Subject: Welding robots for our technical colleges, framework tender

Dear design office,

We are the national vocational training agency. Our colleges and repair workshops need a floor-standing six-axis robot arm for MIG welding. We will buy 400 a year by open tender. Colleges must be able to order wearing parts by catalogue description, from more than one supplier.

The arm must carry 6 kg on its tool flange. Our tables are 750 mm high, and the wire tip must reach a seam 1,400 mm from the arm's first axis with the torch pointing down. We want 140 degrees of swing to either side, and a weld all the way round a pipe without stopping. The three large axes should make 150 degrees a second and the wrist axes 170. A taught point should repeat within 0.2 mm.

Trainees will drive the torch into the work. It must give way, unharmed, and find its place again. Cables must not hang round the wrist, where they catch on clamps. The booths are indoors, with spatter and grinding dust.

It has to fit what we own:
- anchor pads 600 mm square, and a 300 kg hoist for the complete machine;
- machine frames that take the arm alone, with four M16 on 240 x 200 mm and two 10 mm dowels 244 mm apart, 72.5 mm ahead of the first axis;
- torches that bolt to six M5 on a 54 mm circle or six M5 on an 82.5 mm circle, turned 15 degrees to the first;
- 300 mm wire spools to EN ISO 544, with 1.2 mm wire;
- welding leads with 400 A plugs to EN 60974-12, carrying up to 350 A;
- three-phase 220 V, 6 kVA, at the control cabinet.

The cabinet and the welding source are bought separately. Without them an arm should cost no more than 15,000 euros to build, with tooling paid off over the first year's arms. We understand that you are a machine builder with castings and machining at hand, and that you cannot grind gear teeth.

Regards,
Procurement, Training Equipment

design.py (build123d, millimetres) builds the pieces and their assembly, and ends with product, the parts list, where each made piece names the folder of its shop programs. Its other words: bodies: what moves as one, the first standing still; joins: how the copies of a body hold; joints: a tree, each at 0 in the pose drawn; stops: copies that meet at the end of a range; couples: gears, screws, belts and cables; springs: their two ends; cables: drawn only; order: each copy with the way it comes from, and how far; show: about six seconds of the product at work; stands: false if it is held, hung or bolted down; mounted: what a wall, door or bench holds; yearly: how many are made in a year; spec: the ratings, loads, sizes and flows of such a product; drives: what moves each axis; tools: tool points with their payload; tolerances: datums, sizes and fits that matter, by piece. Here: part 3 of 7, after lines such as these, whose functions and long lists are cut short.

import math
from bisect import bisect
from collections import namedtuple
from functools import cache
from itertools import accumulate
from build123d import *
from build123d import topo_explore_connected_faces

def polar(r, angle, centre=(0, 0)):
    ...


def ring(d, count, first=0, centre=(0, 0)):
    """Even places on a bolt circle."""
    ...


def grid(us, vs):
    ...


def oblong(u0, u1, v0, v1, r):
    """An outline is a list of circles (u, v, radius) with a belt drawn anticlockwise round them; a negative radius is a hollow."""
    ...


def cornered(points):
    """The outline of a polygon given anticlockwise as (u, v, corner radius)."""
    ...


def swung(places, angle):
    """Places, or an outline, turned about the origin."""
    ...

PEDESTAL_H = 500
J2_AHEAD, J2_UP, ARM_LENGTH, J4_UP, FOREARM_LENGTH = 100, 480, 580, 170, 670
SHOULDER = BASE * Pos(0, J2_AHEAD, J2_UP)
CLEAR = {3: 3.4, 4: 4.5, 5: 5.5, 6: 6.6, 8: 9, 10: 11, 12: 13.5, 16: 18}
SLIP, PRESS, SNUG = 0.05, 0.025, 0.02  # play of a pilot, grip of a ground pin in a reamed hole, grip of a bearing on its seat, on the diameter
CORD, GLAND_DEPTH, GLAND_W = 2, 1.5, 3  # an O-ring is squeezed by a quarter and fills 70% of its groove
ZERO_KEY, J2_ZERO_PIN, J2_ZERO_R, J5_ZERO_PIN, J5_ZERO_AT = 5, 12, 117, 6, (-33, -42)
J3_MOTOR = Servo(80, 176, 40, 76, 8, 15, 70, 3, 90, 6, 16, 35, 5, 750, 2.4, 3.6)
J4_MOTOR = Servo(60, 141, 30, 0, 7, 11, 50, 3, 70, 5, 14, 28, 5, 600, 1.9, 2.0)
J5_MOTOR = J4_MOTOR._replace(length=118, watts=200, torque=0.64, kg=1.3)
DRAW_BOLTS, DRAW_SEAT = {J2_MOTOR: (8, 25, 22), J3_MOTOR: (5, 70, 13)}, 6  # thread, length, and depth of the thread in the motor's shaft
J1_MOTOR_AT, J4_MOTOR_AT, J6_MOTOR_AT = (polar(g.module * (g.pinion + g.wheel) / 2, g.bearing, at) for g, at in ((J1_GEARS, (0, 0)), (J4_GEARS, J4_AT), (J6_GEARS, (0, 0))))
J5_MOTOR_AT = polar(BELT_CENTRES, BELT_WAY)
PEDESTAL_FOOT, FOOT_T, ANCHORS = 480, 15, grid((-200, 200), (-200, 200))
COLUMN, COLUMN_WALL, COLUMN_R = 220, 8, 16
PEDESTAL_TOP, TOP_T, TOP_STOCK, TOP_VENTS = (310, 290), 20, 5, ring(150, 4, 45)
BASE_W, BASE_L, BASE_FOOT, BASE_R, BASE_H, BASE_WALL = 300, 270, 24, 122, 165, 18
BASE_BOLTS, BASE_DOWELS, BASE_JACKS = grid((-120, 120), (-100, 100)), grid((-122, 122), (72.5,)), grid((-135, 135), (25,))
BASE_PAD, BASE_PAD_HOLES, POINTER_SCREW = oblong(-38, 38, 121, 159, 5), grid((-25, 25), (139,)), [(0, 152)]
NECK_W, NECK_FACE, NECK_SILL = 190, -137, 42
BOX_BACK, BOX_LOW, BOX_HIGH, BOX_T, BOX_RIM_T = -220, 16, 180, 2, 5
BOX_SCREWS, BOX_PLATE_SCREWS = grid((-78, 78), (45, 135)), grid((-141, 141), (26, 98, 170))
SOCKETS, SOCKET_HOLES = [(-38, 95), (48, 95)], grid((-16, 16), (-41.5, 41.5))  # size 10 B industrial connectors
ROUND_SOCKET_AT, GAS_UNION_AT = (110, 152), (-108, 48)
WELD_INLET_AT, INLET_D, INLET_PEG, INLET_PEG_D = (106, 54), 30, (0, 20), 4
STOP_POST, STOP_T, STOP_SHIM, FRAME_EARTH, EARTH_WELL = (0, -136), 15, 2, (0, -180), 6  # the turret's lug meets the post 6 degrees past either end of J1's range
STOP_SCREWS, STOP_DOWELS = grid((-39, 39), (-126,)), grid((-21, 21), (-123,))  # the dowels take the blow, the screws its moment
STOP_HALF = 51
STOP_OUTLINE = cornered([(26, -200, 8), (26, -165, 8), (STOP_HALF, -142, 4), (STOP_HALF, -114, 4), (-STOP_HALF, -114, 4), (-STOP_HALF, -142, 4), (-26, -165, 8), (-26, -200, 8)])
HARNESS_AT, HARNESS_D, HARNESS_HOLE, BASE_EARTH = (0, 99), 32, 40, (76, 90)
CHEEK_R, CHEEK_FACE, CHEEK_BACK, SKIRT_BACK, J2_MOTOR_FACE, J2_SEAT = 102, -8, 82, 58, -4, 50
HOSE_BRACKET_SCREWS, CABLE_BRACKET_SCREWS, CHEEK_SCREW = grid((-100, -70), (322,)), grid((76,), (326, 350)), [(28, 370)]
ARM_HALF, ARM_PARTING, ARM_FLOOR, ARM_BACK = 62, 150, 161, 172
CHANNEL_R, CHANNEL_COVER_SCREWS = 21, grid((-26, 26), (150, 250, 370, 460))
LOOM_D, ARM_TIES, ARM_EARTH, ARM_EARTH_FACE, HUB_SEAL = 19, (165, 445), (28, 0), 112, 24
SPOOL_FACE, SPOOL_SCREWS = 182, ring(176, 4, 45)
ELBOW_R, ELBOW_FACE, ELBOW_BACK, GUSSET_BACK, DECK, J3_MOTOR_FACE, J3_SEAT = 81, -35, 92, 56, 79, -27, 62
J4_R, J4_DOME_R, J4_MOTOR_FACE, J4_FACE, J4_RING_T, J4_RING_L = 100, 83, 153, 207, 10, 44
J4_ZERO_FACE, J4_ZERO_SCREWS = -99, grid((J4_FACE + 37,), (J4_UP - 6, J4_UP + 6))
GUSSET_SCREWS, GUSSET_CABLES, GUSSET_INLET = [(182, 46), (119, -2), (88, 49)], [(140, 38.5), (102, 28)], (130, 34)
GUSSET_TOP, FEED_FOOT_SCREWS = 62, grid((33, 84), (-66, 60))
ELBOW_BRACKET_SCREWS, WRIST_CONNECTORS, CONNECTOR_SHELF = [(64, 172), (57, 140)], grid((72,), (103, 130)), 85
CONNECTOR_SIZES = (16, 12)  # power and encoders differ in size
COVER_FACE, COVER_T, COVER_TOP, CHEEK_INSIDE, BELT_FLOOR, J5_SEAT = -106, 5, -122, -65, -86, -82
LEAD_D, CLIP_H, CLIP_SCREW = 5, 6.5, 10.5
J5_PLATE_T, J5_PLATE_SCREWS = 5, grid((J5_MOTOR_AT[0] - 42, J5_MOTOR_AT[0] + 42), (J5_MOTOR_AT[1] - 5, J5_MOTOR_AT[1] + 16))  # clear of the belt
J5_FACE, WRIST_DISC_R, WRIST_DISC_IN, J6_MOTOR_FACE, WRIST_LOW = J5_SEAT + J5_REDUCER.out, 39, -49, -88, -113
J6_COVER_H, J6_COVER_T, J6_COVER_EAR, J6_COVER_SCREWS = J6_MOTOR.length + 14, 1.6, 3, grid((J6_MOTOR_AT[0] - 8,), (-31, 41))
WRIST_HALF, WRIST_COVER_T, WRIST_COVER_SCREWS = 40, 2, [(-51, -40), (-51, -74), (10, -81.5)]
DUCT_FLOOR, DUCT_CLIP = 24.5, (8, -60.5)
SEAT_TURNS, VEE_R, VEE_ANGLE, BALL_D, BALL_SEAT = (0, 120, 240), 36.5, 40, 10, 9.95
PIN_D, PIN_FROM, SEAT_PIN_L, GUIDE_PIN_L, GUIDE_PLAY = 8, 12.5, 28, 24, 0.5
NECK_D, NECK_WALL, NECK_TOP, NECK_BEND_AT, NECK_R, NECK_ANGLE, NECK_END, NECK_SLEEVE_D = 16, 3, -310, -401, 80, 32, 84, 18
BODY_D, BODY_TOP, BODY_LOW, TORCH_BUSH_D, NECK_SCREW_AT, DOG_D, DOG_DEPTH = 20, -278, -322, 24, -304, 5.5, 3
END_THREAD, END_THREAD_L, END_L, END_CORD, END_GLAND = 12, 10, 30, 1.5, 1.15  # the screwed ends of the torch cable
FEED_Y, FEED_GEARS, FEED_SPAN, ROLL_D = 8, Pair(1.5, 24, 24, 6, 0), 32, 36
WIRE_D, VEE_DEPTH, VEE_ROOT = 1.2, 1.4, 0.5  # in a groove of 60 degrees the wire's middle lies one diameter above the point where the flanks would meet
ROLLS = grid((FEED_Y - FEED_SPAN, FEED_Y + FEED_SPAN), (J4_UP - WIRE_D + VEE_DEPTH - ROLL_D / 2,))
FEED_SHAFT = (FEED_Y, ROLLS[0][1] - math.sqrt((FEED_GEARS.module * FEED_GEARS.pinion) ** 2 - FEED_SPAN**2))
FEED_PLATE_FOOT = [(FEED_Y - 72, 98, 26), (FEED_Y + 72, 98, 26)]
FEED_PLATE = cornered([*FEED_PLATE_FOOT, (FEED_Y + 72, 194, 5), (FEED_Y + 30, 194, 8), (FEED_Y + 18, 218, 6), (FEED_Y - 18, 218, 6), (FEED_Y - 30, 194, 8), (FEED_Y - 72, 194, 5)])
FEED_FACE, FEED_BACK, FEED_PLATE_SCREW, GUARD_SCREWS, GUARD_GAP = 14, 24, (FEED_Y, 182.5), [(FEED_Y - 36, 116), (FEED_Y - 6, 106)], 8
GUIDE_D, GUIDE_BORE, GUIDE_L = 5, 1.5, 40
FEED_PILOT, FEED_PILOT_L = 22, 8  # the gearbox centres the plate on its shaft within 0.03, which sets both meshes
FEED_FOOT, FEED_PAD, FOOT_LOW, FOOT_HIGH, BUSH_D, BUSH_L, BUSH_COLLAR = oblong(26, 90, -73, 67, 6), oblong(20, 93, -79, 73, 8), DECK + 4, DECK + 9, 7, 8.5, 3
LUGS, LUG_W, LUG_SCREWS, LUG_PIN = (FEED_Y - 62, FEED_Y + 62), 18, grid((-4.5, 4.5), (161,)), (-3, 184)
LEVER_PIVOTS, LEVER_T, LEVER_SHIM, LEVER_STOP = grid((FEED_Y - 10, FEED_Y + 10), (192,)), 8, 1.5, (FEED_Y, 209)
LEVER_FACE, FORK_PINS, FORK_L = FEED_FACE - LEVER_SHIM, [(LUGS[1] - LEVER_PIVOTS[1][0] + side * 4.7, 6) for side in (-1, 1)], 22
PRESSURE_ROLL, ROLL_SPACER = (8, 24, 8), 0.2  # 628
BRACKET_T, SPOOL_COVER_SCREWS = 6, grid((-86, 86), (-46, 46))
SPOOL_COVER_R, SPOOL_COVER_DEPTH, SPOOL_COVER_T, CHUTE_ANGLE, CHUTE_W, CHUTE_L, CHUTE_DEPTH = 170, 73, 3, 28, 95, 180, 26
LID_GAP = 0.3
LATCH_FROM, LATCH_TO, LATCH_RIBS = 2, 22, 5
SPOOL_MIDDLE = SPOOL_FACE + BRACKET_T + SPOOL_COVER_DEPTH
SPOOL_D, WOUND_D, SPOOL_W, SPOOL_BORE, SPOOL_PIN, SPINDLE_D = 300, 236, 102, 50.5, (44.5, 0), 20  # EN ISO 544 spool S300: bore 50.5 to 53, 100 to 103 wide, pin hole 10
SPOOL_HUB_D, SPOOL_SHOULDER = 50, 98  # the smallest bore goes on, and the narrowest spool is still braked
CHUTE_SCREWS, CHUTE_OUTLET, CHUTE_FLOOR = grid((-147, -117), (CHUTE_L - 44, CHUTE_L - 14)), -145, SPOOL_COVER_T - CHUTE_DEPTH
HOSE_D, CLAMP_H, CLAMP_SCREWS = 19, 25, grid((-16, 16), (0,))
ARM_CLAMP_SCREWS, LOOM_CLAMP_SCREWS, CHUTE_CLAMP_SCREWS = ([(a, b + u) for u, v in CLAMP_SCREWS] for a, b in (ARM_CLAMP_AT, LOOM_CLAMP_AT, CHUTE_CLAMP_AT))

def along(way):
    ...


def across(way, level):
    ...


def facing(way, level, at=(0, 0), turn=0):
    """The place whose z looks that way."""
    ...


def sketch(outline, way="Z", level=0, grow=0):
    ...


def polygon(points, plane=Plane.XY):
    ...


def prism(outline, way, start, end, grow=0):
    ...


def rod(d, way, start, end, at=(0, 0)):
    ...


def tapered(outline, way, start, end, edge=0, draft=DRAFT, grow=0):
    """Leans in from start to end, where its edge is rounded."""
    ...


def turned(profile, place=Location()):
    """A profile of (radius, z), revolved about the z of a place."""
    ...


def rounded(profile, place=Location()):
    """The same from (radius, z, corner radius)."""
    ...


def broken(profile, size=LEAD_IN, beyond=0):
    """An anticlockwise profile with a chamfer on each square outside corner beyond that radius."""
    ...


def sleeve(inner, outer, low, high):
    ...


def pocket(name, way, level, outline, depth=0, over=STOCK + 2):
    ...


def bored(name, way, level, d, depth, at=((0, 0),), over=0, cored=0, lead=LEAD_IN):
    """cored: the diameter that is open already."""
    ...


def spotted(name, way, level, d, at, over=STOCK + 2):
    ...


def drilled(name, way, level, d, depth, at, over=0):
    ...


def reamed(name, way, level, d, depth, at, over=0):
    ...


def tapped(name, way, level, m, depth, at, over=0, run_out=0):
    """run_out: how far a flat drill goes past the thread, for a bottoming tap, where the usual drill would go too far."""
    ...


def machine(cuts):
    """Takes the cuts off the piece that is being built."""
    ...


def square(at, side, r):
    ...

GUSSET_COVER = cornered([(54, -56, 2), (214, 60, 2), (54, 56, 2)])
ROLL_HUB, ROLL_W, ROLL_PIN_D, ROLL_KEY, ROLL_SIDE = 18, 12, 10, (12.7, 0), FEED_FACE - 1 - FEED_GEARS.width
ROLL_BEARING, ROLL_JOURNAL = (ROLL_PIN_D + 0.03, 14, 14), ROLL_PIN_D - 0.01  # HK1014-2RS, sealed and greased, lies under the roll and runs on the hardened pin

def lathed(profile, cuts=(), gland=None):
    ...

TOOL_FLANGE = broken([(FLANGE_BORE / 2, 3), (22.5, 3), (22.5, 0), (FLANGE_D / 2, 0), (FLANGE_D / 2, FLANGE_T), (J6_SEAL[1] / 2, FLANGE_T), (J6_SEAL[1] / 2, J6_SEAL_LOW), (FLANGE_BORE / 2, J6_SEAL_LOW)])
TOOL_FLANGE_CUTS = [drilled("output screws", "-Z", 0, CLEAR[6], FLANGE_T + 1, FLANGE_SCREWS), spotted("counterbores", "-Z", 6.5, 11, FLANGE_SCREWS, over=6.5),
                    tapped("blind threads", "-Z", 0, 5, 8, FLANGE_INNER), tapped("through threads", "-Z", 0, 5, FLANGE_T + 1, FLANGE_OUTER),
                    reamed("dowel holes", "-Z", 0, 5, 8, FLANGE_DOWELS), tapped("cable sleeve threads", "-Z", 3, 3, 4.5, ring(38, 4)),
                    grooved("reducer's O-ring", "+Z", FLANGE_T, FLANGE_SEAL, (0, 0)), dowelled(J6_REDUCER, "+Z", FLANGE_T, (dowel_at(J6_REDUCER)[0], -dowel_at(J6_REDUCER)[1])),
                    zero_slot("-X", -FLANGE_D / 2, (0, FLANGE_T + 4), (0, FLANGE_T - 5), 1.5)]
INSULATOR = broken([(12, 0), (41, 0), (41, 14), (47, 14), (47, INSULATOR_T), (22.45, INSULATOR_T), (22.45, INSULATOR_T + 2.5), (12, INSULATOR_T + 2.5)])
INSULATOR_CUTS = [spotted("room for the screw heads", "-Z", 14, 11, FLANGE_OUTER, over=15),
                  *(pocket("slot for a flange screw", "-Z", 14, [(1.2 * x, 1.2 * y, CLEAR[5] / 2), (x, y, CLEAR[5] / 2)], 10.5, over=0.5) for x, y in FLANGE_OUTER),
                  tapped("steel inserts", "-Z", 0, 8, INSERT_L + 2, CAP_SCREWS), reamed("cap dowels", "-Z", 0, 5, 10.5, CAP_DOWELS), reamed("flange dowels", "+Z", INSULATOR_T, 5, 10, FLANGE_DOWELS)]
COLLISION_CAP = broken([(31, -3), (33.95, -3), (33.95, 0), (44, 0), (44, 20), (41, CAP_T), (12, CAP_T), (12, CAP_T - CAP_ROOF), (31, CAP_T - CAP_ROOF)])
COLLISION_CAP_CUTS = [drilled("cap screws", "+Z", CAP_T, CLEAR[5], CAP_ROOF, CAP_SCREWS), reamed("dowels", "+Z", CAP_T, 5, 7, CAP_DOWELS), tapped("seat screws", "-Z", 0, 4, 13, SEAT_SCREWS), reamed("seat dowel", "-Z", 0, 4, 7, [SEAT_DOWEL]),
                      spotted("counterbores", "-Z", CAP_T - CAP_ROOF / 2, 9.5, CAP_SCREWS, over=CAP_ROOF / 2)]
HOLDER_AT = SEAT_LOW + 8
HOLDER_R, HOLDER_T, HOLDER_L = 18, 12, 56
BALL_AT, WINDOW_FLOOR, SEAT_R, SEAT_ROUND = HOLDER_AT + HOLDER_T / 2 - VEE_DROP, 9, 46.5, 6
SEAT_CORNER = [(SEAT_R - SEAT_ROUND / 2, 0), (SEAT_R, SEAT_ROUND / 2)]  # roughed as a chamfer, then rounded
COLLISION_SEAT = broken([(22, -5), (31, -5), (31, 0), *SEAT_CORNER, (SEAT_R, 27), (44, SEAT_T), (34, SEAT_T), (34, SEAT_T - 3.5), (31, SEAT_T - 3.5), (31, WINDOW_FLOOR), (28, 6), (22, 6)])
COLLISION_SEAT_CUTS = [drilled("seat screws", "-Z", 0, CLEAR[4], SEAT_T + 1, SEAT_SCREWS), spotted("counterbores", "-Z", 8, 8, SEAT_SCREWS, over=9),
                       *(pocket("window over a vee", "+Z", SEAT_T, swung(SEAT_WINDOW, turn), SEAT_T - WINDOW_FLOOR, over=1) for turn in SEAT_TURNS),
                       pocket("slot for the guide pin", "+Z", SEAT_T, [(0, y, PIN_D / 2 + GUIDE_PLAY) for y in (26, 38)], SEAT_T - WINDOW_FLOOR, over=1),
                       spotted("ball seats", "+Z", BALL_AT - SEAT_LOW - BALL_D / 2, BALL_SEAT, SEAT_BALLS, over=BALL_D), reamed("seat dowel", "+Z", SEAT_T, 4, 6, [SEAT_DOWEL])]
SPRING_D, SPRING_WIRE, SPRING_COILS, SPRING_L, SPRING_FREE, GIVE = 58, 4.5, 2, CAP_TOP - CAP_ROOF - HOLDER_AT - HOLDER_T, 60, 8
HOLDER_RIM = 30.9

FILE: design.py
TORCH_HOLDER = broken([(TORCH_BUSH_D / 2, -HOLDER_L), (HOLDER_R, -HOLDER_L), (HOLDER_R, 0), (27, 0), (HOLDER_RIM, HOLDER_T / 2 - 1), (HOLDER_RIM, HOLDER_T / 2 + 1), (29.5, HOLDER_T), (15, HOLDER_T),
                       (15, HOLDER_T + SPRING_L - GIVE), (TORCH_BUSH_D / 2, HOLDER_T + SPRING_L - GIVE)])
NECK_SCREWS = (("-X", -1), ("+Y", 1))
TORCH_HOLDER_CUTS = [tapped("neck screw", way, side * HOLDER_R, 8, 8, [(0, NECK_SCREW_AT - HOLDER_AT)], over=1) for way, side in NECK_SCREWS]
PIN_HOLE, PIN_TURNS = reamed("seat and guide pins", "-Y", -HOLDER_RIM, PIN_D - SNUG, 21, [(0, HOLDER_T / 2)], over=1), (*SEAT_TURNS, 180)
# Current and gas go from the cable's screwed end through the brass body into the neck, which is brazed in. The bush keeps the holder dead,
# and the ceramic dogs of the two neck screws clamp and clock the body
TORCH_BUSH = broken([(BODY_D / 2, -HOLDER_L - 12), (13.5, -HOLDER_L - 12), (13.5, -HOLDER_L - 4), (HOLDER_R, -HOLDER_L - 4), (HOLDER_R + 1.5, -HOLDER_L - 2.5), (HOLDER_R + 1.5, -HOLDER_L),
                     ((TORCH_BUSH_D - SLIP) / 2, -HOLDER_L), ((TORCH_BUSH_D - SLIP) / 2, -8), (BODY_D / 2, -8)], 0.3)
TORCH_BUSH_CUTS = [drilled("way for the dog", way, side * TORCH_BUSH_D / 2, DOG_D + 0.5, 4, [(0, NECK_SCREW_AT - HOLDER_AT)], over=1) for way, side in NECK_SCREWS]
TORCH_BODY = broken([(NECK_D / 2 + SLIP, BODY_LOW - BODY_TOP), ((BODY_D - SLIP) / 2, BODY_LOW - BODY_TOP), ((BODY_D - SLIP) / 2, 0), (3.5, 0), (3.5, NECK_TOP - BODY_TOP), (NECK_D / 2 + SLIP, NECK_TOP - BODY_TOP)], 0.3, beyond=4)
END_SOCKET = tapped("cable end", "+Z", 0, END_THREAD, END_THREAD_L + 3, [(0, 0)])
TORCH_BODY_CUTS = [END_SOCKET, *(bored("seat of the dog", way, side * BODY_D / 2, DOG_D, DOG_DEPTH, [(0, NECK_SCREW_AT - BODY_TOP)], lead=0) for way, side in NECK_SCREWS)]


def make_tool_flange():
    return lathed(TOOL_FLANGE, TOOL_FLANGE_CUTS)


def make_insulator():
    return lathed(INSULATOR, INSULATOR_CUTS)


def make_collision_cap():
    return lathed(COLLISION_CAP, COLLISION_CAP_CUTS)


def make_collision_seat():
    square_corner = [(r, z, 0) for r, z in COLLISION_SEAT if (r, z) != SEAT_CORNER[0]]
    with BuildPart() as p:
        add(rounded([(SEAT_R, 0, SEAT_ROUND) if at[:2] == SEAT_CORNER[1] else at for at in square_corner]))
        machine(COLLISION_SEAT_CUTS)
    return p.part


def make_torch_holder():
    with BuildPart() as p:
        add(lathed(TORCH_HOLDER, TORCH_HOLDER_CUTS))
        with Locations(*(Rot(0, 0, turn) for turn in PIN_TURNS)):
            machine([PIN_HOLE])
    return p.part


def make_torch_bush():
    return lathed(TORCH_BUSH, TORCH_BUSH_CUTS)


def make_torch_body():
    return lathed(TORCH_BODY, TORCH_BODY_CUTS)


def make_collision_spring():
    return lathed(sleeve(SPRING_D - 2 * SPRING_WIRE, SPRING_D, 0, SPRING_L))


NECK_BEND_END = Pos(0, -NECK_R, NECK_BEND_AT) * Rot(-NECK_ANGLE, 0, 0) * Pos(0, NECK_R, 0)
NECK_MOUTH = NECK_BEND_END * Pos(0, 0, -NECK_END) * Rot(180, 0, 0)


def along_neck(bore, outer, top, short=0):
    """A tube from that height round the neck's bend, ending short of its mouth."""
    with BuildPart() as p:
        with BuildLine() as path:
            straight = Line((0, 0, top), (0, 0, NECK_BEND_AT))
            TangentArc(straight @ 1, NECK_BEND_END.position, tangent=(0, 0, -1))
            Line(NECK_BEND_END.position, (NECK_MOUTH * Pos(0, 0, -short)).position)
        with BuildSketch(Plane.XY.offset(top)):
            Circle(outer / 2)
            Circle(bore / 2, mode=Mode.SUBTRACT)
        sweep(path=path.line)
    return p.part


def make_torch_neck():
    with BuildPart() as p:
        add(along_neck(NECK_D - 2 * NECK_WALL, NECK_D, NECK_TOP))
        add(turned([(0, 1), (0, -15), (6, -15), (6, 1)], NECK_MOUTH), mode=Mode.SUBTRACT)
    return p.part


SPOOL_NEAR = SPOOL_MIDDLE - SPOOL_W / 2 - SPOOL_FACE - BRACKET_T
SPOOL_FLOOR = SPOOL_COVER_DEPTH - SPOOL_COVER_T
SPINDLE_L, SPINDLE_THREAD = SPOOL_COVER_DEPTH + LID_GAP + SPOOL_FLOOR, 20.5
SPINDLE = broken([(0, 0), (17, 0), (17, SPOOL_NEAR - 12), (SPINDLE_D / 2 - SLIP, SPOOL_NEAR - 12), (SPINDLE_D / 2 - SLIP, SPOOL_NEAR + SPOOL_SHOULDER), (6, SPOOL_NEAR + SPOOL_SHOULDER), (6, SPINDLE_L), (0, SPINDLE_L)])
SPINDLE_CUTS = [tapped("bracket screw", "-Z", 0, 12, 23, [(0, 0)]), tapped("lid knob", "+Z", SPINDLE_L, 6, 12, [(0, 0)])]
SPINDLE_FLAT = [pocket("flat that keeps the brake disc from turning", "+X", 5, oblong(-12, 12, SPOOL_NEAR + SPOOL_SHOULDER + 0.2, SPINDLE_L + 8, 5), over=2)]
SPOOL_HUB = broken([(SPINDLE_D / 2, -12), (53, -12), (53, 0), (SPOOL_HUB_D / 2, 0), (SPOOL_HUB_D / 2, SPOOL_SHOULDER), (SPINDLE_D / 2, SPOOL_SHOULDER)])
SPOOL_HUB_CUTS = [tapped("driving pin", "-Z", -12, 5, 13, [SPOOL_PIN])]


def make_spool_spindle():
    return lathed(SPINDLE, SPINDLE_CUTS + SPINDLE_FLAT)


def make_spool_hub():
    return lathed(SPOOL_HUB, SPOOL_HUB_CUTS)


FEED_ROLL, FEED_ROLL_CUTS = broken(sleeve(ROLL_HUB, ROLL_D, -ROLL_W / 2, ROLL_W / 2), 0.3), [drilled("driving pin", "+Z", ROLL_W / 2, 3.2, ROLL_W + 1, [ROLL_KEY])]
GUIDE_POST = broken([(0, -8.5), (6, -8.5), (6, FEED_FACE), (4 + SNUG, FEED_FACE), (4 + SNUG, FEED_BACK - 0.5), (0, FEED_BACK - 0.5)], 0.3)
GUIDE_POST_CUTS = [reamed("guide tube", "+X", 6, GUIDE_D, 13, [(0, 0)], over=1), tapped("guide screw", "-Z", -8.5, 4, 10, [(0, 0)])]
ROLL_PIN_END, ROLL_STUD, ROLL_STUD_L, ROLL_THREAD_L = -ROLL_W / 2 - 0.2, 5, 8, 6.7  # the knob goes on a soft stud, so that the whole journal is hard
ROLL_PIN = broken([(0, ROLL_PIN_END - ROLL_STUD_L), (ROLL_STUD / 2, ROLL_PIN_END - ROLL_STUD_L), (ROLL_STUD / 2, ROLL_PIN_END), (ROLL_JOURNAL / 2, ROLL_PIN_END), (ROLL_JOURNAL / 2, FEED_FACE),
                   (4 + PRESS / 2, FEED_FACE), (4 + PRESS / 2, FEED_BACK - 0.5), (0, FEED_BACK - 0.5)], 0.3)
POWER_BLOCK_L, POWER_BOLT_AT, GAS_AT, POWER_STEM, POWER_THREAD = 62, 25, 45, 14, 11.5  # it ends short of J4's bore, to leave a spanner room on the cable's end
POWER_FLAT, LUG_BOSS = 9, (22, 25, 15)
# A guide tube, set in with retaining compound, shuts its bore toward the rolls, so that the gas goes on to the torch.
POWER_BLOCK = broken([(GUIDE_D / 2, -POWER_STEM), (5, -POWER_STEM), (5, 0), (12.5, 0), (12.5, GAS_AT - 5), (10.5, GAS_AT - 5), (10.5, POWER_BLOCK_L), (3, POWER_BLOCK_L), (3, 22), (GUIDE_D / 2, 22)], beyond=4)
POWER_BLOCK_CUTS = [END_SOCKET._replace(level=POWER_BLOCK_L), pocket("flat for the lug boss and the gas nipple", "-Y", -POWER_FLAT, oblong(-18, 18, POWER_BOLT_AT - LUG_BOSS[1] / 2, GAS_AT + 7, 5), over=4),
                    tapped("gas nipple", "-Y", -POWER_FLAT, 5, 7, [(0, GAS_AT)])]
LUG_BOSS_CUTS = [tapped("lug bolt", "+Z", LUG_BOSS[2], 10, LUG_BOSS[2] + 1, [(0, 0)])]


def make_feed_roll():
    half = VEE_DEPTH * math.tan(math.radians(30))
    with BuildPart() as p:
        add(lathed(FEED_ROLL, FEED_ROLL_CUTS))
        add(rounded([(ROLL_D / 2 - VEE_DEPTH, 0, VEE_ROOT), (ROLL_D / 2 + VEE_DEPTH, -2 * half, 0), (ROLL_D / 2 + VEE_DEPTH, 2 * half, 0)]), mode=Mode.SUBTRACT)
    return p.part


def make_guide_post():
    return lathed(GUIDE_POST, GUIDE_POST_CUTS)


def make_roll_pin():
    return lathed(ROLL_PIN)


def make_power_block():
    return lathed(POWER_BLOCK, POWER_BLOCK_CUTS)


def make_lug_boss():
    with BuildPart() as p:
        with BuildSketch():
            Rectangle(*LUG_BOSS[:2])
        extrude(amount=LUG_BOSS[2])
        machine(LUG_BOSS_CUTS)
    return p.part


# ================================================================ plates and milled blocks
Plate = namedtuple("Plate", "outline way low high holes cuts")  # holes: outlines that are cut through with the rim


def rounds(d, places):
    return [[(*at, d / 2)] for at in places]


def plate(size):
    with BuildPart() as p:
        extrude(sketch(size.outline, size.way, size.low), size.high - size.low, along("+" + size.way))
        for hole in size.holes:
            extrude(sketch(hole, size.way, size.low), size.high - size.low, along("+" + size.way), mode=Mode.SUBTRACT)
        machine(size.cuts)
    return p.part


def shifted(places, by):
    return [(u + by[0], v + by[1]) for u, v in places]


PEDESTAL_FOOT_PLATE = Plate(square((0, 0), PEDESTAL_FOOT, 20), "Z", 0, FOOT_T, rounds(18, ANCHORS) + rounds(120, [(0, 0)]), [])
PEDESTAL_TOP_PLATE = Plate(oblong(-PEDESTAL_TOP[0] / 2, PEDESTAL_TOP[0] / 2, -PEDESTAL_TOP[1] / 2, PEDESTAL_TOP[1] / 2, 15), "Z", -TOP_T, 0, rounds(120, [(0, 0)]),
                           [drilled("vents", "+Z", 0, 9, TOP_T + 1, TOP_VENTS), tapped("base bolts", "+Z", 0, 16, TOP_T + 1, BASE_BOLTS), reamed("dowel holes", "+Z", 0, 10, TOP_T + 1, BASE_DOWELS)])
BOX_IN, PLATE_IN = BASE_W / 2 - BOX_T, BOX_BACK + BOX_T
SOCKET_SCREWS = [at for socket in SOCKETS for at in shifted(SOCKET_HOLES, socket)]
BOX_RIM = Plate(oblong(-BOX_IN, BOX_IN, BOX_LOW + BOX_T, BOX_HIGH - BOX_T, 3), "Y", PLATE_IN, PLATE_IN + BOX_RIM_T, [oblong(-BOX_IN + 14, BOX_IN - 14, BOX_LOW + 10, BOX_HIGH - 10, 5)],
                [tapped("plate screws", "-Y", PLATE_IN, 5, BOX_RIM_T + 1, BOX_PLATE_SCREWS)])
INLET_HOLES = rounds(INLET_D + 0.4, [WELD_INLET_AT]) + rounds(INLET_PEG_D + 0.4, shifted([INLET_PEG], WELD_INLET_AT))
CONNECTOR_PLATE = Plate(oblong(-BASE_W / 2, BASE_W / 2, BOX_LOW, BOX_HIGH, 4), "Y", BOX_BACK, PLATE_IN,
                        [*(oblong(x - 17.5, x + 17.5, z - 33, z + 33, 3) for x, z in SOCKETS), *rounds(24.4, [ROUND_SOCKET_AT]), *rounds(16.4, [GAS_UNION_AT]), *INLET_HOLES,
                         *rounds(CLEAR[5], BOX_PLATE_SCREWS), *rounds(CLEAR[4], SOCKET_SCREWS)], [])
NAMEPLATE_RIVETS, RIVET_D = grid((56, 124), (-206, -166)), 2.5
NAMEPLATE = Plate(oblong(52, 128, -210, -162, 3), "Z", BOX_HIGH, BOX_HIGH + 1, rounds(RIVET_D + 0.3, NAMEPLATE_RIVETS), [])

STOP_TOP = BASE_H + STOP_T
STOP_BLOCK = Plate(STOP_OUTLINE, "Z", BASE_H, STOP_TOP, [],
                   [drilled("screw holes", "+Z", STOP_TOP, CLEAR[10], STOP_T + 1, STOP_SCREWS), spotted("counterbores", "+Z", STOP_TOP - 10, 17, STOP_SCREWS, over=10), reamed("dowels", "+Z", STOP_TOP, 10, STOP_T + 1, STOP_DOWELS),
                    tapped("stop post", "+Z", STOP_TOP, 16, STOP_T + 1, [STOP_POST]), pocket("well", "+Z", STOP_TOP, oblong(-22, 22, -196, -156, 8), EARTH_WELL, over=1),
                    tapped("frame earth", "+Z", STOP_TOP - EARTH_WELL, 10, STOP_T - EARTH_WELL + 1, [FRAME_EARTH])])
HOSE_CLAMP_AT, HOSE_BRACKET_HALF = (-85, 428), [(25, 312), (25, 340), (10, 340), (10, 419), (25, 419), (25, 437), (10, 437), (10, 468)]
HOSE_BRACKET = Plate(cornered([(HOSE_CLAMP_AT[0] + side * half, z, 3) for side in (1, -1) for half, z in HOSE_BRACKET_HALF[::side]]), "X", SKIRT_BACK, SKIRT_BACK + 5,
                     rounds(CLEAR[6], HOSE_BRACKET_SCREWS), [tapped("clamp screws", "+X", SKIRT_BACK + 5, 5, 6, shifted(CLAMP_SCREWS, HOSE_CLAMP_AT))])
CABLE_BRACKET = Plate(cornered([(28, 312, 3), (84, 312, 3), (84, 358, 3), (56, 358, 3), (56, 324, 4), (28, 324, 3)]), "X", CHEEK_FACE - 2, CHEEK_FACE, rounds(CLEAR[5], CABLE_BRACKET_SCREWS) + rounds(4, [(35, 318), (47, 318)]), [])
CHANNEL_COVER = Plate(oblong(-31, 31, 140, 470, 8), "X", ARM_BACK, ARM_BACK + 2, rounds(CLEAR[4], CHANNEL_COVER_SCREWS) + rounds(5.5, grid((-10.5, 10.5), ARM_TIES)), [])
GUSSET_PLATE = Plate(GUSSET_COVER, "X", ELBOW_FACE - 2, ELBOW_FACE, rounds(CLEAR[4], GUSSET_SCREWS) + rounds(18, GUSSET_CABLES), [])
ZERO_PLATE = Plate(oblong(J4_FACE + 32, J4_FACE + 43, J4_UP - 17, J4_UP + 17, 1), "X", J4_ZERO_FACE - 2, J4_ZERO_FACE, rounds(CLEAR[3], J4_ZERO_SCREWS) + [square((J4_FACE + 43, J4_UP), ZERO_KEY, 0.5)], [])
WRIST_COVER = Plate(cornered([(-58, -85.5, 4), (15, -85.5, 4), (15, -48, 4), (-30, -48, 6), (-46, -26, 4), (-58, -26, 4)]), "Y", WRIST_HALF, WRIST_HALF + WRIST_COVER_T, rounds(CLEAR[3], WRIST_COVER_SCREWS), [])
J5_MOTOR_SCREWS = ring(J5_MOTOR.pcd, 4, 45, J5_MOTOR_AT)
J5_MOTOR_PLATE = Plate(oblong(J5_MOTOR_AT[0] - 50, J5_MOTOR_AT[0] + 50, J5_MOTOR_AT[1] - 33, J5_MOTOR_AT[1] + 33, 16), "X", BELT_FLOOR - J5_PLATE_T, BELT_FLOOR,
                       rounds(J5_MOTOR.pilot + 0.3, [J5_MOTOR_AT]) + [[(y - 1.5, z, CLEAR[5] / 2), (y + 1.5, z, CLEAR[5] / 2)] for y, z in J5_PLATE_SCREWS],
                       [tapped("motor screws", "+X", BELT_FLOOR, 5, J5_PLATE_T + 1, J5_MOTOR_SCREWS)])  # the slots set the belt's tension
SPOOL_BRACKET = Plate(oblong(-96, 96, -74, 74, 12), "X", SPOOL_FACE, SPOOL_FACE + BRACKET_T, rounds(CLEAR[8], SPOOL_SCREWS) + rounds(CLEAR[12], [(0, 0)]), [tapped("cover screws", "+X", SPOOL_FACE + BRACKET_T, 6, BRACKET_T + 1, SPOOL_COVER_SCREWS)])
BRAKE_DISC = Plate([(0, 0, 35)], "Z", 0, 3, [cornered([(5.2, -6.2, 2.8), (5.2, 6.2, 2.8), (-6.2, 6.2, 6.1), (-6.2, -6.2, 6.1)])], [])
FEEDER_PAD = Plate(FEED_PAD, "Z", DECK, FOOT_LOW, rounds(BUSH_D + 0.2, FEED_FOOT_SCREWS), [])
GEAR_GUARD = Plate(cornered([*FEED_PLATE_FOOT, *((FEED_Y + y, z, 3) for y, z in ((72, 154), (44, 154), (32, 162), (-32, 162), (-44, 154), (-72, 154)))]), "X", FEED_FACE - GUARD_GAP - 2, FEED_FACE - GUARD_GAP,
                   rounds(ROLL_D + 2, ROLLS) + rounds(17, [FEED_SHAFT]) + rounds(CLEAR[6], GUARD_SCREWS), [])
LUG_SCREW_PLACES = [at for y in LUGS for at in shifted(LUG_SCREWS, (y, 0))]
FEEDER_PLATE = Plate(FEED_PLATE, "X", FEED_FACE, FEED_BACK, [],
                     [reamed("pilot for the gearbox", "-X", FEED_FACE, FEED_PILOT, 11, [FEED_SHAFT]), reamed("roll pins and guide post", "-X", FEED_FACE, 8, 11, [*ROLLS, (FEED_Y, J4_UP)]), reamed("lever stop", "-X", FEED_FACE, 4, 11, [LEVER_STOP]),
                      tapped("lever pivots", "-X", FEED_FACE, 6, 11, LEVER_PIVOTS), drilled("motor screws", "-X", FEED_FACE, CLEAR[6], 11, [FEED_PLATE_SCREW, *GUARD_SCREWS]), spotted("counterbore", "-X", FEED_FACE + 6.2, 11, [FEED_PLATE_SCREW], over=7),
                      drilled("lug screws", "-X", FEED_FACE, CLEAR[4], 11, LUG_SCREW_PLACES)])
FEEDER_LUG = Plate(oblong(-FEED_FACE, FEED_FACE, 156, 190, 2), "Y", -LUG_W / 2, LUG_W / 2, [],
                   [tapped("wire guide", "+Y", LUG_W / 2, 10, LUG_W + 1, [(0, J4_UP)]), spotted("thread relief", "+Y", LUG_W / 2 - 3, 10.5, [(0, J4_UP)], over=3), reamed("bolt pin", "+Y", LUG_W / 2, 4, LUG_W + 1, [LUG_PIN]),
                    pocket("slot for the eye bolt", "+Z", 190, oblong(-20, 6, -3.2, 3.2, 2.5), 11.5, over=1), tapped("plate screws", "+X", FEED_FACE, 4, 8, LUG_SCREWS),
                    tapped("locking screw", "-X", -FEED_FACE, 4, 11, [(0, J4_UP)])])
LEVER_ROLL = (FEED_SPAN - 10, J4_UP + WIRE_D / 2 + PRESSURE_ROLL[1] / 2 - LEVER_PIVOTS[0][1])
LEVER = Plate([(0, 0, 8), (*LEVER_ROLL, 8), (43, -6.2, -7), (*FORK_PINS[1], 5)], "X", 0, LEVER_T, [],
              [reamed("pivot", "+X", LEVER_T, 8, LEVER_T + 1, [(0, 0)]), tapped("pressure roll", "+X", LEVER_T, 8, LEVER_T + 1, [LEVER_ROLL]), reamed("fork pins", "+X", LEVER_T, 4, LEVER_T + 1, FORK_PINS)])


def make_pedestal_foot():
    return plate(PEDESTAL_FOOT_PLATE)


def make_pedestal_column():
    with BuildPart() as p:
        with BuildSketch():
            RectangleRounded(COLUMN, COLUMN, COLUMN_R)
            RectangleRounded(COLUMN - 2 * COLUMN_WALL, COLUMN - 2 * COLUMN_WALL, COLUMN_R - COLUMN_WALL, mode=Mode.SUBTRACT)
        extrude(amount=PEDESTAL_H - FOOT_T - TOP_T)
    return p.part


def make_pedestal_top():
    return plate(PEDESTAL_TOP_PLATE)


def make_box_rim():
    return plate(BOX_RIM)


def make_connector_plate():
    return plate(CONNECTOR_PLATE)


def make_nameplate():
    return plate(NAMEPLATE)


def make_stop_block():
    return plate(STOP_BLOCK)


def make_hose_bracket():
    return plate(HOSE_BRACKET)


def make_cable_bracket():
    return plate(CABLE_BRACKET)


def make_channel_cover():
    return plate(CHANNEL_COVER)


def make_gusset_cover():
    return plate(GUSSET_PLATE)


def make_zero_plate():
    return plate(ZERO_PLATE)


def make_wrist_cover():
    return plate(WRIST_COVER)


def make_j5_motor_plate():
    return plate(J5_MOTOR_PLATE)


def make_spool_bracket():
    return plate(SPOOL_BRACKET)


def make_spool_brake_disc():
    return plate(BRAKE_DISC)


def make_feeder_pad():
    return plate(FEEDER_PAD)


def make_gear_guard():
    return plate(GEAR_GUARD)


def make_feeder_plate():
    return plate(FEEDER_PLATE)


def make_feeder_lug():
    return plate(FEEDER_LUG)


@cache
def make_pressure_lever():
    return plate(LEVER)


# ================================================================ bent sheet
Bent = namedtuple("Bent", "path way low high t r holes cuts", defaults=[()])  # path: the corners of one face, the metal to its left; holes: (way, level, outline)


def bent(size):
    """A section of one thickness with rounded bends, drawn along the bend lines."""
    path = [Vector(*at) for at in size.path]
    left = [Vector(a.Y - b.Y, b.X - a.X).normalized() * size.t for a, b in zip(path, path[1:])]
    other = [at + shift for at, shift in zip(path, [left[0], *(a + b for a, b in zip(left, left[1:])), left[-1]])]
    face = polygon(path + other[::-1])
    for k, (a, b) in enumerate(zip(left, left[1:]), 1):
        for corner, r in zip((path[k], other[k])[:: 1 if a.cross(b).Z > 0 else -1], (size.r + size.t, size.r)):
            face = face.fillet_2d(r, [face.vertices().sort_by_distance(corner)[0]])
    with BuildPart() as p:
        extrude(across(size.way, size.low) * face, size.high - size.low, along("+" + size.way))
        for way, level, outline in size.holes:
            extrude(sketch(outline, way, level), size.t + size.r + 0.5, both=True, mode=Mode.SUBTRACT)
        machine(size.cuts)
    return p.part


CELLS_AT, BOARD_AT = (-114, 116), (110, 90)
CELL_HOLDER_SCREWS = shifted(grid((0,), (-36, 36)), CELLS_AT)
BOARD_SIZE, BOARD_HOLES, BOARD_STANDOFF = (44, 70), grid((-17, 17), (-30, 30)), 8
CELL_PINS = grid((-2.5, 0, 2.5, 5), (27,))  # plus and minus of one cell, then of the other
BOX_HOOD = Bent([(BASE_W / 2, BOX_LOW), (BASE_W / 2, BOX_HIGH), (-BASE_W / 2, BOX_HIGH), (-BASE_W / 2, BOX_LOW)], "Y", PLATE_IN, NECK_FACE, BOX_T, 2,
                [("Z", BOX_HIGH, hole) for hole in ([(u, v, r + 1) for u, v, r in STOP_OUTLINE], *rounds(RIVET_D, NAMEPLATE_RIVETS))])
BOX_TRAY = Bent([(PLATE_IN, BOX_LOW), (NECK_FACE, BOX_LOW), (NECK_FACE, BOX_HIGH - BOX_T)], "X", -BOX_IN, BOX_IN, BOX_T, 2,
                [("Y", NECK_FACE, hole) for hole in [oblong(-62, 62, 42, 73, 12), oblong(-10, 10, 67, 95, 2), *rounds(HARNESS_HOLE, [HARNESS_AT]), oblong(-STOP_HALF - 1, STOP_HALF + 1, BASE_H - 1, 200, 1), *rounds(CLEAR[6], [*BOX_SCREWS, BASE_EARTH]),
                                                     *rounds(8, grid((-BOX_IN, BOX_IN), (BOX_HIGH - BOX_T,))),
                                                     *rounds(CLEAR[4], CELL_HOLDER_SCREWS), *rounds(4.2, shifted(BOARD_HOLES, BOARD_AT))]])
POINTER = Bent([(-BASE_W / 2, 145), (-BASE_W / 2, 161), (-122, 161), (-122, 179)], "Y", -7, 7, 1.5, 1.5, [("X", -BASE_W / 2, rounds(CLEAR[5], POINTER_SCREW)[0]), ("X", -122, square((0, 179), ZERO_KEY, 0.5))])
CHUTE_SHELF = CHUTE_L + 52
CHUTE_BRACKET = Bent([(CHUTE_L - 51, CHUTE_FLOOR), (CHUTE_SHELF, CHUTE_FLOOR), (CHUTE_SHELF, 14)], "X", -154, -110, 5, 5, [],
                     [drilled("conduit fitting", "+Y", CHUTE_SHELF, 10.5, 6, [(CHUTE_OUTLET, 0)]), tapped("cover and clamp screws", "-Z", CHUTE_FLOOR, 5, 6, CHUTE_SCREWS + CHUTE_CLAMP_SCREWS)])
# Its upper shelf clamps the welding hose in line with its lug, its lower one carries the connectors of the wrist's harness
WELD_LUG = (24, 4, 16.5, 10)
ELBOW_CLAMP_AT, CLAMP_SHELF = (68, LUGS[1] + LUG_W / 2 + POWER_BOLT_AT), round(J4_UP + POWER_FLAT + LUG_BOSS[2] + (WELD_LUG[2] - CLAMP_H) / 2)
ELBOW_BRACKET = Bent([(87, CONNECTOR_SHELF), (J4_MOTOR_FACE, CONNECTOR_SHELF), (J4_MOTOR_FACE, CLAMP_SHELF), (80, CLAMP_SHELF)], "X", 48, 90, 3, 3,
                     [*(("Y", J4_MOTOR_FACE, hole) for hole in rounds(CLEAR[6], ELBOW_BRACKET_SCREWS)), *(("Z", CONNECTOR_SHELF, hole) for m, at in zip(CONNECTOR_SIZES, WRIST_CONNECTORS) for hole in rounds(m + 0.4, [at]))],
                     [tapped("clamp screws", "+Z", CLAMP_SHELF, 5, 4, shifted([(v, u) for u, v in CLAMP_SCREWS], ELBOW_CLAMP_AT))])


def make_elbow_bracket():
    return bent(ELBOW_BRACKET)


def make_box_hood():
    return bent(BOX_HOOD)


def make_box_tray():
    return bent(BOX_TRAY)


def make_pointer():
    return bent(POINTER)


def make_chute_bracket():
    return bent(CHUTE_BRACKET)


# ================================================================ plastic covers and the board
@cache
def spool_shell(inset, side):
    """One half of the spool cover as a solid, from its rim to that side; the chute leaves along +Y."""
    r, deep = SPOOL_COVER_R, SPOOL_COVER_DEPTH
    beads = [(r - 4, deep - 9, 14), (149, deep - 8, 4), (144, deep - 13, 3), (139, deep - 13, 3), (134, deep - 4, 4), (127, deep - 4, 4), (122, deep - 10, 3), (117, deep - 10, 3), (111, deep, 4)]
    profile = sketch(cornered([(-20, -20, 5), (r + 1.2, -20, 5), *beads, (-20, deep, 5)]), "Y", 0, -inset) & polygon(sleeve(0, 3 * r, 0, 2 * deep), Plane.XZ)
    chute = oblong(-SPOOL_COVER_R + 0.5, -SPOOL_COVER_R + CHUTE_W, 0, CHUTE_L, 10)
    latch = [(*polar(SPOOL_COVER_R - 4, angle), 14) for angle in (LATCH_FROM, LATCH_TO)]
    with BuildPart() as p:
        revolve(profile if side > 0 else profile.mirror(Plane.XY), Axis.Z)
        add(tapered(chute, "Z", 0, side * (CHUTE_DEPTH - inset), 5 - inset, 4, grow=-inset))
        add(tapered(latch, "Z", 0, side * (20 - inset), 5 - inset, 4, grow=-inset))
        if not inset:
            step = (LATCH_TO - LATCH_FROM) / (LATCH_RIBS - 1)
            add([tapered(swung(oblong(r + 4, r + 14, -1.5, 1.5, 1.2), LATCH_FROM + k * step), "Z", 0, side * 14, draft=1.5) for k in range(LATCH_RIBS)])
    return p.part


def chute_mouth(side):
    return pocket("mouth of the chute", "-Z" if side > 0 else "+Z", 0, oblong(-158, -87, CHUTE_L - 7.5, CHUTE_L + 10, 4.5), CHUTE_DEPTH + 1, over=1)


CHUTE_FRAME = SHOULDER * facing("+X", SPOOL_MIDDLE, turn=CHUTE_ANGLE)
COVER_FLOOR_SCREWS = [polar(math.hypot(*at), math.degrees(math.atan2(at[1], at[0])) - CHUTE_ANGLE) for at in SPOOL_COVER_SCREWS]
SPOOL_COVER_CUTS = [chute_mouth(-1), bored("way for the spindle", "+Z", -SPOOL_FLOOR, 36, SPOOL_COVER_T + 0.7, lead=0, over=1), drilled("cover screws", "+Z", -SPOOL_FLOOR, CLEAR[6], 4, COVER_FLOOR_SCREWS, over=1),
                    drilled("room for the bracket screws", "+Z", -SPOOL_FLOOR, 16, 4, ring(176, 4, 45 - CHUTE_ANGLE), over=1),
                    drilled("chute bracket screws", "+Z", CHUTE_FLOOR, CLEAR[5], 4, CHUTE_SCREWS, over=1)]
SPOOL_LID_CUTS = [chute_mouth(1), drilled("knob", "-Z", SPOOL_FLOOR, CLEAR[6], 5, [(0, 0)], over=1)]


def spool_half(side, cuts):
    with BuildPart() as p:
        add(spool_shell(0, side))
        add(spool_shell(SPOOL_COVER_T, side), mode=Mode.SUBTRACT)
        machine(cuts)
    return p.part


def make_spool_cover():
    return spool_half(-1, SPOOL_COVER_CUTS)


def make_spool_lid():
    return spool_half(1, SPOOL_LID_CUTS)


J6_COVER_INSIDE = oblong(J6_MOTOR_AT[0] - 21.6, J6_MOTOR_AT[0] + 21.6, -21.6, DUCT_FLOOR + 10, 3)


def j6_cover_outside():
    return tapered(J6_COVER_INSIDE, "Z", 0, J6_COVER_H, 3, 0.55, J6_COVER_T)


def j6_cover_room():
    """The leads rise beside the motor, from a notch that is open downward."""
    y, top = DUCT_FLOOR + LEAD_D / 2, DUCT_CLIP[1] + LEAD_D + 2 - J6_MOTOR_FACE
    with BuildPart() as p:
        extrude(sketch([(y, -5, 4.2), (y, top - 3.5, 3.5)], "X", 0), J6_MOTOR_AT[0], (1, 0, 0))
        add(j6_cover_outside(), mode=Mode.INTERSECT)
        add(tapered(J6_COVER_INSIDE, "Z", 0, J6_COVER_H - J6_COVER_T, 1.4, 0.55))
    return p.part


def make_j6_motor_cover():
    """Stands on the motor's seat."""
    (x, low), (_, high) = J6_COVER_SCREWS
    with BuildPart() as p:
        add(j6_cover_outside())
        extrude(sketch(oblong(x - 6, x + 6, low - 5, high + 5, 5)), J6_COVER_EAR, (0, 0, 1))
        add(j6_cover_room(), mode=Mode.SUBTRACT)
        with Locations(*J6_COVER_SCREWS):
            Hole(CLEAR[4] / 2)
    return p.part


def make_battery_board():
    with BuildPart() as p:
        with BuildSketch():
            Rectangle(*BOARD_SIZE)
            with Locations(*BOARD_HOLES):
                Circle(1.6, mode=Mode.SUBTRACT)
        extrude(amount=1.6)
    return p.part


# ================================================================ bought: servo motors. The flange lies on z = 0, the shaft points to +Z, the sockets to -X, or to -Z on the wrist's motors
def notched(motor, inset=0):
    h, n = motor.frame / 2 - inset, motor.frame / 2 - motor.notch
    corner = [(h, n, 0.03 * h), (n, n, 0.3 * motor.notch), (n, h, 0.03 * h)]
    return cornered([(*polar(math.hypot(u, v), math.degrees(math.atan2(v, u)) + turn), r) for turn in (0, 90, 180, 270) for u, v, r in corner])


def servo_inside(motor):
    """Radius of the housing's bore, and where the stator, the brake and the encoder begin and end."""
    rear = motor.cap - motor.length
    brake = rear + 6 + motor.frame / 5
    return 0.38 * motor.frame, (brake + 4, -motor.flange - 3), (rear + 6, brake), (4 - motor.length, rear - 2)


SOCKET_THREADS = (28, 32)  # shell size 18 for power and 20 for the encoder, so that neither plug goes on the other's socket


def servo_sockets(motor):
    """The faces of the round power and encoder sockets of the large motors."""
    return [facing("-X", -motor.frame / 2 - 12, (0, 108 - motor.length)), facing("-X", -54, (0, 24 - motor.length))]


FLAT_PLUG, FLAT_PLUG_H, FLAT_PLUG_SCREW = oblong(-10, 12, -5, 5, 2), 8, (-6, 0)
# The power socket's nose is too wide for the encoder's plug, the encoder's too long for the power plug
FLAT_PLUG_NOSES = {"power": cornered([(0, -3, 0.5), (9, -3, 0.5), (7, 3, 0.5), (0, 3, 0.5)]), "encoder": cornered([(-3, -2, 0.5), (10.5, -2, 0.5), (10.5, 2, 0.5), (-2, 2, 0.5)])}


def flat_sockets(motor):
    """The faces of the keyed power and encoder sockets on the back of the wrist's motors."""
    return [facing("-Z", -motor.length - 2, (x, 0), -90) for x in (-6, 6)]


@cache
def flat_plug(kind):
    """Its lead leaves along +X."""
    with BuildPart() as p:
        extrude(sketch(FLAT_PLUG), FLAT_PLUG_H, (0, 0, 1))
        extrude(sketch(FLAT_PLUG_NOSES[kind]), 3, (0, 0, 1), mode=Mode.SUBTRACT)
        with Locations(FLAT_PLUG_SCREW):
            Hole(CLEAR[3] / 2)
    return p.part


def screw_head(m):
    """The head of a screw that comes as part of a bought unit."""
    return screw("ISO7380", m, 1)


@cache
def servo_case(motor):
    h, rear, (bore, stator, brake, encoder) = motor.frame / 2, motor.cap - motor.length, servo_inside(motor)
    with BuildPart() as p:
        with BuildSketch():
            Rectangle(motor.frame, motor.frame)
            chamfer(vertices(), motor.frame / 11)
            with Locations(*ring(motor.pcd, 4, 45)):
                Circle(CLEAR[motor.screw] / 2, mode=Mode.SUBTRACT)
        extrude(amount=-motor.flange)
        extrude(sketch(notched(motor), "Z", -motor.flange), -motor.flange - rear, (0, 0, -1))
        with BuildSketch(Plane.XY.offset(-motor.flange)):
            with PolarLocations(h, 4):
                with GridLocations(0, 7 if h > 50 else 0.8 * h, 1, 12 if h > 50 else 2):
                    Rectangle(4 if h > 50 else 2, 3 if h > 50 else 0.22 * h)
        extrude(amount=(rear + 15 if h > 50 else rear * 0.58) + motor.flange, mode=Mode.SUBTRACT)
        if h > 50:
            add(tapered([(0, 0, motor.cap_d / 2 + 1)], "Z", rear, -motor.length, 2))
            with BuildSketch(Plane.XY.offset(rear)):
                with PolarLocations(motor.cap_d / 2 - 3, 4):
                    with GridLocations(0, 11, 1, 4):
                        Rectangle(15, 4)
            extrude(amount=12 - motor.cap)
            for place, thread in zip(servo_sockets(motor), SOCKET_THREADS):
                extrude(place * sketch(square((0, 0), 38, 3)), -22)
                add([turned(sleeve(0, thread, 0, 12), place), *(screw_head(3).moved(place * Pos(*at)) for at in grid((-15, 15), (-15, 15)))])
            add([screw_head(5).moved(facing("-Z", rear, at)) for at in ring(2 * math.hypot(h - 8, 34), 4, math.degrees(math.atan2(34, h - 8)))])
        else:
            add(tapered(notched(motor, 0.5), "Z", rear, 8 - motor.length if motor.cap_d else -motor.length, draft=0.5))
            if motor.cap_d:
                add([tapered([(0, 0, 0.84 * h)], "Z", 8 - motor.length, -motor.length, 2, 35), tapered(oblong(1 - h, -10, -9, 9, 2), "Z", 8 - motor.length, 0.5 - motor.length, 1)])
            if motor in (J3_MOTOR, J4_MOTOR):  # their two plugs are drawn with the case
                add([tapered(oblong(-11, 11, z - 13, z + 13, 3), "X", 2 - h, -h - 12, 2) for z in (rear * 0.5, rear - 15)])
                add([screw_head(3).moved(facing("-Z", (8 if motor.cap_d else 0) - motor.length, at)) for at in grid((4 - h, h - 4), (motor.notch + 4 - h, h - motor.notch - 4))])
            else:
                for place, nose in zip(flat_sockets(motor), FLAT_PLUG_NOSES.values()):
                    add([prism(FLAT_PLUG, "Z", -2, 0).moved(place), prism(nose, "Z", 0, 3).moved(place)])
                    add(rod(3, "Z", -5, 0, FLAT_PLUG_SCREW).moved(place), mode=Mode.SUBTRACT)
        for seam in (rear + 14,) if h > 50 else (rear * 0.75, rear + 0.4):
            extrude(sketch(notched(motor, -0.2), "Z", seam) - sketch(notched(motor, 0.4), "Z", seam), 0.6, (0, 0, 1), mode=Mode.SUBTRACT)
        add(turned(broken(sleeve(0, motor.pilot - SLIP, -1, motor.pilot_h))))
        add(turned([(0, encoder[0]), (0.6 * bore, encoder[0]), (0.6 * bore, rear), (motor.shaft / 2 + 2, rear), (motor.shaft / 2 + 2, brake[0]), (bore, brake[0]), (bore, -motor.flange),
                    (motor.shaft / 2 + 2, -motor.flange), (motor.shaft / 2 + 2, 10), (0, 10)]), mode=Mode.SUBTRACT)
    return p.part


def key_on(shaft, key, low, high):
    return Solid.make_box(shaft / 2 + 0.4 * key, key, high - low, Plane((0, -key / 2, low)))


@cache
def servo_rotor(motor):
    bore, stator, brake, encoder = servo_inside(motor)
    journal, shaft, shoulder = motor.shaft / 2 + 2 - SLIP / 2, (motor.shaft - 0.02) / 2, motor.pilot_h + 1
    with BuildPart() as p:
        revolve(polygon(broken([(0, encoder[0] + 3), (journal, encoder[0] + 3), (journal, stator[0]), (0.6 * bore, stator[0]), (0.6 * bore, -motor.flange - 0.1), (journal, -motor.flange - 0.1),
                                (journal, shoulder), (shaft, shoulder), (shaft, motor.shaft_l), (0, motor.shaft_l)]), Plane.XZ), Axis.Z)
        add(key_on(motor.shaft, motor.key, shoulder + 2, motor.shaft_l - 2))
        if motor in DRAW_BOLTS:
            m, length, depth = DRAW_BOLTS[motor]
            add(rod(m, "Z", motor.shaft_l - depth, motor.shaft_l), mode=Mode.SUBTRACT)
    return p.part


def servo_stator(motor):
    bore, stator, brake, encoder = servo_inside(motor)
    return lathed(sleeve(1.2 * bore + 1, 2 * bore, *stator))


def servo_brake(motor):
    bore, stator, brake, encoder = servo_inside(motor)
    return lathed(sleeve(motor.shaft + 4.4, 1.8 * bore, *brake))


def servo_encoder(motor):
    bore, stator, brake, encoder = servo_inside(motor)
    return lathed(sleeve(motor.shaft + 4.4, 1.2 * bore, *encoder))


PLUG_RISE, PLUG_REACH = 56, 50


@cache
def elbow_plug(thread):
    """MIL-DTL-5015 style, its lead leaves along +X; the 1 1/8-18 and 1 1/4-18 coupling threads are drawn as M28 and M32"""
    with BuildPart() as p:
        revolve(polygon(broken([(thread / 2, 0), (18, 0), (18, 18), (15.5, 18), (15.5, 26), (17, 26), (17, 31), (15, 31), (15, 36), (17, 36), (17, 40), (0, 40), (0, 12), (thread / 2, 12)], 1), Plane.XZ), Axis.Z)
        revolve(sketch([(0, 0, 14)], "Z", 40), Axis((16, 0, 40), (0, 1, 0)), 90)
        add(rod(30, "X", 16, PLUG_REACH - 16, (0, PLUG_RISE)))
        with BuildSketch(Plane.YZ.offset(PLUG_REACH - 16)):
            with Locations((0, PLUG_RISE)):
                RegularPolygon(18, 6)
        extrude(amount=16)
    return p.part


# ================================================================ bought: reducers, from the face that the case bears on toward the output
def cycloidal_inside(r):
    """Radius of the case's bore and of the carrier, and where the holding flange, the discs and the output flange begin."""
    return r.body_d / 2 - 5, r.pilot / 2 if r.pilot < r.body_d - 20 else r.body_d / 2 - 12, 7 - r.rear, 17 - r.rear, r.out - 22


def input_bore(r):
    return r.input_d / 2 + 0.2


def case_seal(r):
    """Bore and place of the O-ring on the case's spigot."""
    return round(r.body_d - 2 * GLAND_DEPTH), 7 - r.rear


@cache
def cycloidal_case(r):
    bore, carrier, hold, discs, out = cycloidal_inside(r)
    body, (seal, z) = (r.body_d - SLIP) / 2, case_seal(r)
    with BuildPart() as p:
        revolve(polygon(broken([(bore, -r.rear), (body, -r.rear), (body, 0), (r.flange_d / 2, 0), (r.flange_d / 2, r.flange), (body - 0.5, r.flange), (body - 0.5, r.out - 6), (bore, r.out - 6)]), Plane.XZ), Axis.Z)
        revolve(polygon(sleeve(seal, r.body_d, z - GLAND_W / 2, z + GLAND_W / 2), Plane.XZ), Axis.Z, mode=Mode.SUBTRACT)
        with BuildSketch(Plane.XY.offset(discs)):
            with PolarLocations(bore - 0.2, 40):
                Circle(bore / 26)
        extrude(amount=out - discs)
        with PolarLocations(r.case_pcd / 2, r.case_n):
            Hole(CLEAR[r.case_m] / 2)
    return p.part


def carrier_posts(r, grow=0):
    return rounds(r.crank_d + 2 + 2 * grow, ring(r.crank_pcd, 3, 60))
